We need a small screw-cap storage tube for biobanks and compound libraries that freeze samples by the hundred thousand and have to find each one again. It holds 300 µL of watery sample, which must be able to freeze without forcing the cap. The tubes stand 96 to a microplate-format rack at 9 mm pitch without touching each other, and our lidded rack leaves 21 mm for a capped tube. The rack scanner looks up from below for a 2D code 3 mm square. People also need a number on the side, a view of the liquid, and a clear run for a 200 µL pipette tip down to the last drop. Marks must survive frost and wiping with 70% ethanol.

Caps get turned by gloved hand, or by our machines from straight above, up to all 96 at once. Wherever a cap is set down it should catch within two thirds of a turn, and be shut within two turns of catching. The machines tighten to 120 N mm; everything should stand half as much again, and the tube mustn't spin in the rack. We make the racks and drivers too, and will cut pockets and driver tips to suit your tube. Shut, it must hold a 95 kPa pressure difference for air freight. It sees −196 °C in nitrogen vapour, and 121 °C for 20 minutes in an autoclave with the cap loose. Only medical-grade materials may touch the sample.

Plan on 5 million a year. We have a clean room with moulding, blow moulding, film and label converting, printing, laser marking and automated assembly, a good toolroom, and the usual outside suppliers for rubber, machined, pressed and extruded parts.

The designer's answer:

## What 9 mm pitch and ice leave us

The cap is the widest part. At 8.65 mm it leaves 0.35 mm to its neighbour.

Ice needs 9% more room than water, so 300 µL becomes 327 µL. The trapped air must also stay below the 95 kPa that the closure has to hold. I aim for a closed room of about 375 µL.

The main loads are:
- 120 N mm of closing torque, or 180 N mm with the margin;
- 95 kPa on a 6.25 mm bore, which lifts the cap with 0.095 × 30.7 = 2.9 N.

## Choosing the layout

| Question | Chosen | Alternative | Why it loses |
|---|---|---|---|
| Thread | Outside the neck | Inside the mouth: a wider opening, about 6.85 mm with 0.6 mm walls | Sample wets the ridges and stays there |
| Starts, at 1.25 mm pitch | Two: catches within 180°, 1.4 turns | One | May need 360° to catch, and 2.8 turns |
| | | Three | 9.2° lead angle; at a friction of 0.15 the thread holds only to 8.8° |
| Drive | Socket in the cap | Driver round the cap | Neighbouring drivers would share a 0.35 mm gap |
| Seal | Soft seal fused to the cap | Hard plug | 0.125 mm of squeeze a side is 4% strain in PP; much less is lost in ±0.05 mm tolerances |
| | | Loose O-ring | 5 million small rings to place, each able to fall off |
| Code | Black foot fused to a clear tube | Label or ink | Exposed to frost and ethanol |
| | | All-black tube | Hides the liquid |

## Fitting neck, thread and skirt into 1.1 mm

From the 8.43 mm flute bottoms to the 6.25 mm bore there is 1.09 mm a side. It divides into 0.365 mm of skirt (draft thins this to 0.32 mm at the roof), 0.35 mm for ridges and play, and 0.375 mm of neck.

Walls of 0.6 mm would fill more easily, but they shrink the bore to about 5.3 mm. The core pulls straight out, so the bore can't widen again below. The tube would grow by about 4 mm and miss the 21 mm limit. I accept the thin walls and use easy-flowing PP.

The neck is 7.0 mm with ridges to 7.6 mm. The cap bore is 7.7 mm with ridges to 7.1 mm. That gives 0.25 mm of overlap and 0.05 mm of play a side. The lead is 2.5 mm at a 6.2° angle, so the thread locks itself.

## Two seals and one hard stop

The seal is a soft hat over the cap's well, and it touches the tube twice:
- A 6.5 mm bead enters the 6.25 mm bore and is squeezed 0.125 mm a side, about 15% of the rubber there. The mouth opens to 6.55 mm, so the bead starts without catching the rim.
- A 0.6 mm flange takes the rim 0.15 mm deep, a squeeze of 25%.

The skirt then lands on the tube's shoulder, 13.9 mm up. Further torque loads the shoulder and leaves the squeeze alone.

The bead closes the mouth 0.6 mm before shut and sweeps about 19 µL. Some 94 µL of air is pressed into 75 µL, which is 0.25 bar over. With ice it has 48 µL: 94/48 × 273/293 = 1.8 bar absolute, or 0.8 bar over. Shrinkage of the PP may bring that to 0.9, an estimate to be tested.

## Torque from driver to rack

The socket is 3.0 mm deep with six splines, 4.0 and 3.0 mm across. Their pointed tops turn the driver into mesh. Each spline takes 120/(6 × 1.75) = 11.4 N on about 0.44 × 1.65 mm, or 16 MPa. A socket half as deep would leave 0.15 mm of full spline to bear on.

With a friction of 0.15 the thread pulls 120/(3.675 × tan 15° + 0.15 × 4.1) = 75 N. This gives:
- 5 MPa on about 15 mm² of thread flank;
- 9 MPa in the neck, on 8.4 mm²;
- 11 MPa where the skirt meets the shoulder, on 7 mm².

Four ribs on the slim lower end return the torque to the rack. Each carries 120/(4 × 3.35) = 9 N on 0.5 × 2.05 mm, about 9 MPa. Their lower ends are pointed, to find the slots as the tube drops in.

With half as much torque again the splines are the worst of these, at 24 MPa. PP yields at about 32 MPa at room temperature.

## Showing both the code and the liquid

The foot's underside is flat and about 5.3 mm across, enough for the 3 mm code, 4.2 mm over its corners. The gate's dimple starts 0.15 mm from a centred code, inside the quiet zone of one cell (0.21 mm at 14 × 14), so the code must be marked 0.1 mm further from the gate. A black strip, which is also the fourth rib, runs up to a curved panel for the number. The panel covers 122° and is 0.25 mm thick, with 0.45 mm of clear wall behind it at the thinnest. The other 238° stays clear. So does most of the band between foot and panel. The last 25 µL or so stands lower, in the bottom 1.75 mm of the bore, where the U gathers it under the pipette. A black foot of the full 2.6 mm would hide most of it. So the black ends 0.85 mm up, level with the inside floor of the U, and the foot is clear PP above. Only the strip rises through it, 0.3 mm thick and about 1.6 mm wide, with 0.43 mm of clear wall behind. That leaves the black a shallower hold on the tube, so its filling, its bond and the code's contrast have to be tested.

## Four shots in two tools

PP stands the autoclave and suits the sample. All three hard pieces use it, so the black foot fuses to the tube.

| Piece | Material | Process | What it asks of the shape |
|---|---|---|---|
| Tube | PP medical, clear | Injection moulding, first shot | Core forms bore and rim with no parting line; two slides form the neck thread; 0.5° draft in the bore |
| Code base | PP medical, black, laser-markable | Second shot on the tube | Flush edges for the steel to shut on; a strip to feed the panel |
| Cap | PP medical, blue | Injection moulding, first shot; core unscrews | Ridges run up to the roof so that the core is not trapped; flutes and splines stop the cap turning |
| Seal | TPE, about 50 Shore A | Second shot in the cap; threaded core | 0.6 mm wall; flange inside the 7.1 mm ridges; ramps on the bead |

The cap can't be pulled off its core: its ridges would have to stretch by 0.6/7.1 = 8.5%. The gates of foot, roof and plug lie in 0.12 mm dimples, so their scars don't stand proud. No finished parts are bought, only resin.

## From press to rack

1. Mould the tube, then the code base round it.
2. Mould the cap, then the seal in it.
3. Inspect by camera and leak-test the tubes.
4. Laser the code and number; check that they read and are unique.
5. Screw the cap on to its set torque and load the rack.

## Check against the brief

- **9 mm pitch:** met for upright tubes, 8.65 mm at the widest; with caps up to 0.05 mm oversize, the rack's pocket must keep each within 0.15 mm of its place, or leaning neighbours touch.
- **21 mm capped:** met, 19.1 mm.
- **300 µL, frozen:** room met; 327 µL of ice stands 1.3 mm below the plug. Air pressure to be tested, since 0.9 bar is close to the limit; if it is over, the bore must be longer, and 1.9 mm of height is left for that.
- **Pipetting:** the mouth is 6.25 mm and the floor 4.2 mm across before rounding; the liquid left behind is to be tested.
- **Code, number and view:** room for the number is met, and for the code once it is shifted from the gate; so is the view, down to the inside floor at 0.85 mm, where the black foot ends; frost and ethanol resistance to be tested.
- **Hand and machine:** room for 96 drivers at once is met, with 4.0 mm sockets at 9 mm pitch; gloved grip on the 0.11 mm flutes is to be tested, with the tube out of a full rack, where fingers don't fit.
- **Catch and turns:** met, 180° and 497°.
- **120 N mm and half again:** to be tested; by calculation 24 MPa on the splines at room temperature, if all six share the load evenly.
- **No spinning in the rack:** met by the four ribs, once the pocket is cut to them: 13 MPa each at 180 N mm, or 17 MPa if the black one's bond fails and three share the load.
- **95 kPa:** walls met, with 0.095 × 3.125/0.375 = 0.8 MPa in the neck and 1.24 × 0.095 × (1.95/0.4)² = 2.8 MPa in the floor of the cap's well; tightness to be tested.
- **−196 to 121 °C:** to be tested, above all the seal when cold.
- **Medical-grade contact:** met; sample touches only clear PP and TPE, both specified as medical grades.
- **5 million a year:** suits multi-cavity moulding; filling of the thin walls to be tested.

Weak spots:
- The rim's flat is only about 0.14 mm wide, and the flange just reaches its outer edge, so the bead alone must be shown to hold 95 kPa.
- With sizes at their limits and the cap off centre, thread overlap falls to 0.1 mm on one side. Even 0.1 mm all round would bear 180 N mm at 19 MPa.
- The spline points mesh a blunt driver from about 22° off, of 30° at worst. Beyond that the driver must turn as it presses.
- The driver lifts the cap by friction alone; its tip's wedge fit has still to be worked out.
- The seal's core has only 0.1 mm of steel between its thread grooves and the flange; the toolroom must confirm that this lasts before the tool is cut.

design.py (build123d, millimetres) builds the pieces and their assembly, and ends with product, the parts list, where each made piece names the folder of its shop programs. Its other words: bodies: what moves as one, the first standing still; joins: how the copies of a body hold; joints: a tree, each at 0 in the pose drawn; holds_by: the pair that keeps a setting, or hand, or load; stops: copies that meet at the end of a range; order: each copy with the way it comes from, and how far; show: about six seconds of the product at work; comes_out: pulls right out; tube: a soft hose that may be pinched shut; yearly: how many are made in a year; spec: the ratings, loads, sizes and flows of such a product; lead: screwed in along its way.

FILE: design.py
"""Coded screw-cap storage tube, 300 µL, for 96-place racks: a two-shot tube and a two-shot cap."""
from math import radians, tan

from build123d import *


# Tube
TUBE_H = 18.2
SHOULDER_D, SHOULDER_Z = 8.45, 13.9  # the skirt lands here after the rim has sealed, and sets the flange's squeeze
SHOULDER_LAND = 0.1  # no feather edge
FLARE_Z, FLARE_R = 13.0, 4
BODY_TOP_D, BODY_LOW_D = 7.9, 7.25
STEP_D, STEP_Z = 6.3, 4.65
ROOT_R = 0.12  # inside corners
MOUTH_D, BORE_DRAFT = 6.25, 0.5  # sealing bore
MOUTH_LEAD_D, MOUTH_LEAD_H, MOUTH_R = 6.55, 0.5, 1  # a lead-in wider than the bead, blended into the bore
RIM_R = 0.05
KNEE_Z, KNEE_R = 7, 8  # where the bore turns into the U bottom
FLOOR_D, FLOOR_Z, FLOOR_R = 4.2, 0.85, 1.2  # inside of the U bottom
BOWL_TOP_D, BOWL_D, BOWL_Z, BOWL_R = 4.9, 3.7, 0.3, 1.6  # its outside, within the black of the foot

# Coarse right-hand trapezoidal thread, the maker's own size: 0.3 deep, with 0.25 of overlap and 0.05 of play a side
PITCH, STARTS = 1.25, 2
NECK_D, NECK_CREST_D = 7.0, 7.6
SKIRT_BORE_D, SKIRT_CREST_D = 7.7, 7.1  # the cap's ridges come off a core that unscrews: listed, drawn plain
FLANK = 15
RIDGE_W = 0.5  # at the mean diameter
THREAD_Z, THREAD_H = 0.55, 3.2  # from the shoulder or the skirt's edge, and the neck's length at full depth

# Four ribs key into the rack's pocket, the maker's own; their points turn the tube into place
RIB_D, RIB_W, RIB_DRAFT = 7.2, 1.1, 0.02
RIB_CHAMFER_Z, RIB_TIP_Z, RIB_TIP_D, RIB_TIP_W = 2.2, 1.65, 6.5, 0.1

# Code base
FOOT_TOP_D, FOOT_H = 6.2, 2.6  # black up to the bore's floor, and clear above it to show the last of the sample
FOOT_MID_D, FOOT_D, FOOT_EDGE = 5.95, 5.65, 0.2
STRIP_T, STRIP_ARC = 0.3, 30  # the only black that rises through the clear part
PANEL_TOP, PANEL_ARC = 12.1, 122
PANEL_T = 0.25

# Cap
CAP_D, CAP_H, CAP_EDGE, CAP_DRAFT = 8.65, 5.2, 0.25, 0.5
FLUTES, FLUTE_R, FLUTE_DEPTH, FLUTE_START = 24, 1.6, 0.11, 10
ROOF, WELL_FLOOR = 0.45, 0.4
CAP_LEAD_D, CAP_LEAD_H = 7.9, 0.5
SOCKET_D, SOCKET_DRAFT, SOCKET_LEAD_R = 4.0, 1, 0.5  # takes the maker's own driver
SPLINES, SPLINE_TIP_D, SPLINE_R = 6, 3.0, 1.0
POINT_D, POINT_Z, POINT_H = 4.2, 4.95, 1.0  # the splines' pointed tops turn the driver into mesh

# Seal: the bead is squeezed 0.125 a side in the mouth, the flange 0.15 on the rim
PLUG_D, PLUG_Z, PLUG_EDGE = 5.75, 1.2, 1.0  # it ends inside the skirt, and leaves room for ice
PLUG_TOP_D = 6.1
FLANGE_D, FLANGE_R = 6.9, 0.1  # inside the ridges' crests: the threaded core closes round it, and it can bulge
SEAL_T = 0.6  # the thinnest wall that TPE fills
BEAD_D, BEAD_LAND, BEAD_R = 6.5, 0.15, 0.25
BEAD_FOOT_D, BEAD_RAMP_H = 6.0, 0.4  # a ramp on each side, to enter the mouth and to leave the mould

# The gates of foot, roof and plug lie in dimples, deeper than the 0.1 scar of a pin gate
DIMPLE_D, DIMPLE_FLOOR_D, DIMPLE_H = 0.9, 0.6, 0.12
FOOT_GATE_Y = -2.1  # in the foot's thick rim under the front rib, outside the 3 mm code
CAP_GATE_Y = 3.1  # in the roof, between well and skirt

LEAD = PITCH * STARTS
TURNS = (THREAD_H + (NECK_CREST_D - SKIRT_CREST_D) / 2) / LEAD  # from the first catch of the 45° run-outs to shut
HEIGHT = SHOULDER_Z + CAP_H
MEAN_D = (NECK_CREST_D + SKIRT_CREST_D) / 2
UNDER_ROOF = CAP_H - ROOF
FLANGE_Z = UNDER_ROOF - SEAL_T
WELL_Z = PLUG_Z + SEAL_T
SOCKET_Z = WELL_Z + WELL_FLOOR

# Neck and cap have the same ridges, and are listed at one diameter, midway in their play
THREAD = {"d": (NECK_CREST_D + SKIRT_BORE_D) / 2, "pitch": PITCH, "starts": STARTS,
          "depth": (NECK_CREST_D - NECK_D) / 2, "flank": FLANK}
NECK_THREAD = {**THREAD, "male": True, "from": [0, 0, SHOULDER_Z + THREAD_Z], "to": [0, 0, SHOULDER_Z + THREAD_Z + THREAD_H]}
# The cap's ridges run right up to the roof, so that no part of a core is caught behind them
CAP_THREAD = {**THREAD, "male": False, "from": [0, 0, THREAD_Z], "to": [0, 0, UNDER_ROOF]}


def body_r(z):
    """Outside radius of the tapered body at height z."""
    return (BODY_LOW_D + (BODY_TOP_D - BODY_LOW_D) * (z - STEP_Z) / (FLARE_Z - STEP_Z)) / 2


def corner(section, r, z):
    """The corner of a section at radius r and height z."""
    return section.vertices().sort_by_distance((r, z, 0))[0]


def rib():
    """One pointed rib, toward -Y."""
    with BuildPart() as part:
        with BuildSketch(Plane.XZ):
            Polygon((0, RIB_TIP_Z), (RIB_TIP_D / 2, RIB_TIP_Z), (RIB_D / 2, RIB_CHAMFER_Z),
                    (BODY_LOW_D / 2, STEP_Z), (0, STEP_Z), align=None)
        revolve(axis=Axis.Z)
        with BuildSketch(Plane.XZ):
            side = [(RIB_TIP_W / 2, RIB_TIP_Z), (RIB_W / 2 - RIB_DRAFT, FOOT_H), (RIB_W / 2, STEP_Z)]
            Polygon(*side, *[(-x, z) for x, z in reversed(side)], align=None)
        extrude(amount=BODY_LOW_D, mode=Mode.INTERSECT)
    return part.part


def strip():
    """The strip from the black foot to the front rib, centred on -Y and flush with the clear part of the foot."""
    low, top = FOOT_MID_D / 2, FOOT_TOP_D / 2
    with BuildPart() as part:
        with BuildSketch(Plane.XZ.rotated((0, 0, -90 - STRIP_ARC / 2))):
            Polygon((low - STRIP_T, FLOOR_Z), (low, FLOOR_Z), (top, FOOT_H), (top - STRIP_T, FOOT_H), align=None)
        revolve(axis=Axis.Z, revolution_arc=STRIP_ARC)
    return part.part


def panel():
    """The curved side panel, centred on -Y and flush with the body."""
    low, top = body_r(STEP_Z), body_r(PANEL_TOP)
    with BuildPart() as part:
        with BuildSketch(Plane.XZ.rotated((0, 0, -90 - PANEL_ARC / 2))):
            Polygon((low - PANEL_T, STEP_Z), (low, STEP_Z), (top, PANEL_TOP), (top - PANEL_T, PANEL_TOP), align=None)
        revolve(axis=Axis.Z, revolution_arc=PANEL_ARC)
    return part.part


def neck_thread():
    """The ridges of both starts, which run out at 45° at each end."""
    root, crest = NECK_D / 2 - ROOT_R, NECK_CREST_D / 2 + ROOT_R  # sunk into the wall, and cut back to the crest
    base, top = (RIDGE_W / 2 + (MEAN_D / 2 - r) * tan(radians(FLANK)) for r in (root, crest))
    with BuildPart() as part:
        with BuildLine():
            Helix(LEAD, TUBE_H - SHOULDER_Z, MEAN_D / 2, center=(0, 0, SHOULDER_Z))
        with BuildSketch(Plane.XZ.shift_origin((0, 0, SHOULDER_Z))):
            Polygon((root, -base), (crest, -top), (crest, top), (root, base), align=None)
        sweep(is_frenet=True)
        with BuildSketch(Plane.XZ.shift_origin((0, 0, SHOULDER_Z + THREAD_Z))):
            r = NECK_CREST_D / 2
            Polygon((0, -r), (r, 0), (r, THREAD_H), (0, THREAD_H + r), align=None)
        revolve(axis=Axis.Z, mode=Mode.INTERSECT)
    return [part.part.rotate(Axis.Z, 360 * start / STARTS) for start in range(STARTS)]


def dimple():
    """The recess round a gate, in a face that looks down."""
    with BuildPart() as part:
        Cone(DIMPLE_D / 2, DIMPLE_FLOOR_D / 2, DIMPLE_H, align=(Align.CENTER, Align.CENTER, Align.MIN))
    return part.part


def bore():
    """The room inside the tube: 375 µL under the shut cap, for 300 µL of sample or 327 µL of ice."""
    mouth = (MOUTH_D / 2, TUBE_H - MOUTH_LEAD_H)
    knee = (MOUTH_D / 2 - (mouth[1] - KNEE_Z) * tan(radians(BORE_DRAFT)), KNEE_Z)
    with BuildPart() as part:
        with BuildSketch(Plane.XZ) as section:
            Polygon((0, FLOOR_Z), (FLOOR_D / 2, FLOOR_Z), knee, mouth, (MOUTH_LEAD_D / 2, TUBE_H), (0, TUBE_H), align=None)
            fillet(corner(section, FLOOR_D / 2, FLOOR_Z), FLOOR_R)
            fillet(corner(section, *knee), KNEE_R)
            fillet(corner(section, *mouth), MOUTH_R)
        revolve(axis=Axis.Z)
    return part.part


def tube_outside():
    """Bowl, clear foot, body, flare and threaded neck, with three ribs and the pockets of strip and panel."""
    with BuildPart() as part:
        with BuildSketch(Plane.XZ) as section:
            with BuildLine():
                body = Polyline((0, BOWL_Z), (BOWL_D / 2, BOWL_Z), (BOWL_TOP_D / 2, FLOOR_Z), (FOOT_MID_D / 2, FLOOR_Z),
                                (FOOT_TOP_D / 2, FOOT_H), (STEP_D / 2, STEP_Z), (BODY_LOW_D / 2, STEP_Z),
                                (BODY_TOP_D / 2, FLARE_Z))
                flare = RadiusArc(body @ 1, (SHOULDER_D / 2, SHOULDER_Z - SHOULDER_LAND), FLARE_R)
                Polyline(flare @ 1, (SHOULDER_D / 2, SHOULDER_Z), (NECK_D / 2, SHOULDER_Z), (NECK_D / 2, TUBE_H),
                         (0, TUBE_H), body @ 0)
            make_face()
            fillet(corner(section, BOWL_D / 2, BOWL_Z), BOWL_R)
            roots = [(BOWL_TOP_D / 2, FLOOR_Z), (STEP_D / 2, STEP_Z), (NECK_D / 2, SHOULDER_Z)]
            fillet([corner(section, *at) for at in roots], ROOT_R)
        revolve(axis=Axis.Z)
        add([rib().rotate(Axis.Z, angle) for angle in (90, 180, 270)])
        add([strip(), panel()], mode=Mode.SUBTRACT)
        add(neck_thread())
    return part.part


def make_tube():
    """Clear first shot."""
    with BuildPart() as part:
        add(tube_outside())
        add(bore(), mode=Mode.SUBTRACT)
        fillet(part.edges().group_by(Axis.Z)[-1], RIM_R)
    return part.part


def make_code_base():
    """Laser-markable second shot: the foot with the code face, and the strip and front rib that feed the side panel."""
    with BuildPart() as part:
        with BuildSketch(Plane.XZ) as section:
            Polygon((0, 0), (FOOT_D / 2, 0), (FOOT_MID_D / 2, FLOOR_Z), (0, FLOOR_Z), align=None)
            fillet(corner(section, FOOT_D / 2, 0), FOOT_EDGE)
        revolve(axis=Axis.Z)
        add([strip(), rib(), panel()])
        add(tube_outside(), mode=Mode.SUBTRACT)
        with Locations((0, FOOT_GATE_Y)):
            add(dimple(), mode=Mode.SUBTRACT)
    return part.part


def well():
    """The outside of the cap's well, which the seal covers."""
    with BuildPart() as part:
        with BuildSketch(Plane.XZ) as section:
            Polygon((0, WELL_Z), (PLUG_D / 2 - SEAL_T, WELL_Z), (PLUG_TOP_D / 2 - SEAL_T, UNDER_ROOF), (0, UNDER_ROOF), align=None)
            fillet(corner(section, PLUG_D / 2 - SEAL_T, WELL_Z), PLUG_EDGE - SEAL_T)
        revolve(axis=Axis.Z)
    return part.part


def spline():
    """One round spline of the drive socket, toward +X; its top runs to a point in the socket's wall."""
    with BuildPart() as part:
        with BuildSketch(Plane.XY.offset(WELL_Z)):
            with Locations((SPLINE_TIP_D / 2 + SPLINE_R, 0)):
                Circle(SPLINE_R)
        extrude(amount=POINT_Z - POINT_H - WELL_Z, taper=SOCKET_DRAFT)
        loft([part.faces().sort_by(Axis.Z)[-1], Vertex(POINT_D / 2, 0, POINT_Z)])
    return part.part


def socket():
    """The room of the drive socket, with its rounded mouth."""
    mouth = (SOCKET_D / 2, CAP_H)
    floor = (SOCKET_D / 2 - (CAP_H - SOCKET_Z) * tan(radians(SOCKET_DRAFT)), SOCKET_Z)
    with BuildPart() as part:
        with BuildSketch(Plane.XZ.rotated((0, 0, 180 / SPLINES))) as section:
            Polygon((0, SOCKET_Z), floor, mouth, (CAP_D / 2, CAP_H), (0, CAP_H + ROOF), align=None)
            fillet(corner(section, *mouth), SOCKET_LEAD_R)
        revolve(axis=Axis.Z)
        with PolarLocations(0, SPLINES):
            add(spline(), mode=Mode.SUBTRACT)
        fillet(part.edges().group_by(Axis.Z)[0], ROOT_R)
    return part.part


def make_cap():
    """Hard first shot; its origin is the middle of the skirt's lower edge."""
    with BuildPart() as part:
        # Fluted skirt
        with BuildSketch():
            Circle(CAP_D / 2)
            with PolarLocations(CAP_D / 2 - FLUTE_DEPTH + FLUTE_R, FLUTES, start_angle=FLUTE_START):
                Circle(FLUTE_R, mode=Mode.SUBTRACT)
        extrude(amount=CAP_H, taper=CAP_DRAFT)
        # Top edge, and the skirt's threaded bore with its lead-in
        with BuildSketch(Plane.XZ):
            Polygon((CAP_D / 2, CAP_H - CAP_EDGE), (CAP_D / 2, CAP_H), (CAP_D / 2 - CAP_EDGE, CAP_H), align=None)
            Polygon((0, 0), (CAP_LEAD_D / 2, 0), (SKIRT_BORE_D / 2, CAP_LEAD_H), (SKIRT_BORE_D / 2, UNDER_ROOF),
                    (0, UNDER_ROOF), align=None)
        revolve(axis=Axis.Z, mode=Mode.SUBTRACT)
        # Well with the drive socket, and the gate's dimple
        add(well())
        fillet(part.edges().filter_by_position(Axis.Z, UNDER_ROOF - 0.01, UNDER_ROOF + 0.01), ROOT_R)
        add(socket(), mode=Mode.SUBTRACT)
        with Locations(Location((0, CAP_GATE_Y, CAP_H), (180, 0, 0))):
            add(dimple(), mode=Mode.SUBTRACT)
    return part.part


def make_seal():
    """Soft second shot, drawn unsqueezed about the cap's origin: plug, bore bead and rim flange."""
    crest_z = FLANGE_Z - BEAD_RAMP_H - BEAD_LAND
    nose, foot = (PLUG_D / 2, PLUG_Z), (BEAD_FOOT_D / 2, crest_z - BEAD_RAMP_H)
    crest = [(BEAD_D / 2, crest_z), (BEAD_D / 2, crest_z + BEAD_LAND)]
    flange = [(PLUG_TOP_D / 2, FLANGE_Z), (FLANGE_D / 2, FLANGE_Z)]
    with BuildPart() as part:
        with BuildSketch(Plane.XZ) as section:
            Polygon((0, PLUG_Z), nose, foot, *crest, *flange, (FLANGE_D / 2, UNDER_ROOF), (0, UNDER_ROOF), align=None)
            fillet(corner(section, *nose), PLUG_EDGE)
            fillet([corner(section, *at) for at in (foot, *crest)], BEAD_R)
            fillet([corner(section, *at) for at in flange], FLANGE_R)
        revolve(axis=Axis.Z)
        add([well(), make_cap()], mode=Mode.SUBTRACT)
        with Locations((0, 0, PLUG_Z)):
            add(dimple(), mode=Mode.SUBTRACT)
    return part.part


if __name__ == "__main__":
    shut = Location((0, 0, SHOULDER_Z))
    assembly = Compound(children=[
        Location() * make_tube(),  # Tube-1
        Location() * make_code_base(),  # Code base-1
        shut * make_cap(),  # Cap-1
        shut * make_seal(),  # Seal-1
    ])

OPEN = round(360 * TURNS)  # the threads part
CLEAR = 900  # the skirt is off the neck; past OPEN the cap is free and lifts straight off
DRIVER_IN = CAP_H - SOCKET_Z - 0.1  # the driver wedges just above the floor of the socket
ON_FLUTES = [CAP_D / 2, 0, SHOULDER_Z + CAP_H / 2]
BY_CAP = {"grip": "Cap-1", "at": ON_FLUTES, "source": "estimated"}
# In a full rack there is no finger room: a pin raises the tube or a tool takes it by the socket
IN_RACK = {**BY_CAP, "mate": "96-place tube rack", "hold": "rack", "by": ["ribs rubbing in the rack's pocket"]}
ON_NECK = {**BY_CAP, "joint": "unscrew", "hold": "Tube-1", "by": [["Seal-1", "Tube-1"], ["Cap-1", "Tube-1"]],
           "source": "worked; the torque against the shoulder is an estimate"}

product = {
    "name": "Coded screw-cap storage tube, 300 µL",
    "yearly": 5000000,
    "pieces": {
        "Tube": {"folder": "tube", "material": "PP medical", "finish": "clear", "threads": [NECK_THREAD]},
        # The black PP carries a laser-marking additive
        "Code base": {"folder": "code_base", "material": "PP medical", "finish": "black plastic"},
        "Cap": {"folder": "cap", "material": "PP medical", "finish": "#1c8ae0 plastic", "threads": [CAP_THREAD]},
        # An autoclavable medical TPE of about 50 Shore A that bonds to PP
        "Seal": {"folder": "seal", "material": "TPE", "finish": "#d9d9d6 plastic"},
    },
    "bodies": {"tube": ["Tube-1", "Code base-1"], "cap": ["Cap-1", "Seal-1"]},
    "joins": [["Code base-1", "Tube-1", "overmould"], ["Seal-1", "Cap-1", "overmould"]],
    "joints": [{"name": "unscrew", "type": "screw", "on": "tube", "moves": "cap", "at": [0, 0, SHOULDER_Z], "axis": [0, 0, 1],
                "pitch": LEAD, "starts": STARTS, "range": [0, CLEAR], "comes_out": True, "holds_by": ["Seal-1", "Tube-1"]}],
    "stops": [{"joint": "unscrew", "at": 0, "between": ["Cap-1", "Tube-1"]}],
    # Code base and seal are not pushed on but moulded in place, from the side given
    "order": [
        {"put": ["Tube-1"]},
        {"put": ["Code base-1"], "from": [0, 0, -1], "travel": 13},
        {"group": "closure", "steps": [{"put": ["Cap-1"]}, {"put": ["Seal-1"], "from": [0, 0, -1], "travel": 6}]},
        {"put": ["@closure"], "from": [0, 0, 1], "travel": 6, "lead": LEAD, "at": [0, 0, SHOULDER_Z]},
    ],
    "show": [{"move": {"unscrew": CLEAR}, "seconds": 3}, {"move": {"unscrew": 0}, "seconds": 3}],
    "spec": {
        "size": [CAP_D, CAP_D, HEIGHT], "grams": 0.39,
        # -196 C means nitrogen vapour; 121 C is for 20 minutes with the cap loose
        "wetted": ["Tube-1", "Seal-1"], "meets": ["water", "ethanol", "autoclave"], "range_c": [-196, 121], "bar": 0.95,
        "loads": [{"in": "Tube-1", "bar": 0.95}, {"joint": "unscrew", "newton_metres": 0.12}],
        "acts": [
            {"act": "tube from hole", **IN_RACK, "from": 0, "to": 10, "curve": [[0, 0.3], [3, 0.2], [4, 0.01], [10, 0.01]]},
            {"act": "driver into socket", **BY_CAP, "at": [0, 0, HEIGHT], "mate": "decapper driver", "hold": "Tube-1",
             "by": ["driver rubbing on the splines"], "from": 0, "to": DRIVER_IN, "curve": [[0, 0], [1, 1], [DRIVER_IN, 4]]},
            {"act": "screw cap open", **ON_NECK, "from": 0, "to": OPEN,
             "curve": [[0, 55], [2, 18], [10, 13], [22, 7], [60, 3], [85, 1], [OPEN, 1]]},
            {"act": "cap off the mouth", **ON_NECK, "from": OPEN, "to": CLEAR, "curve": [[OPEN, 0.001], [CLEAR, 0.001]]},
            {"act": "screw cap close", **ON_NECK, "from": OPEN, "to": 0,
             "curve": [[OPEN, 1], [85, 1], [60, 3], [22, 8], [10, 16], [2, 23], [0, 90]]},
            {"act": "tube into hole", **IN_RACK, "from": 10, "to": 0, "curve": [[10, 0], [4, 0], [3, 0.3], [0, 0.3]]},
        ],
    },
}
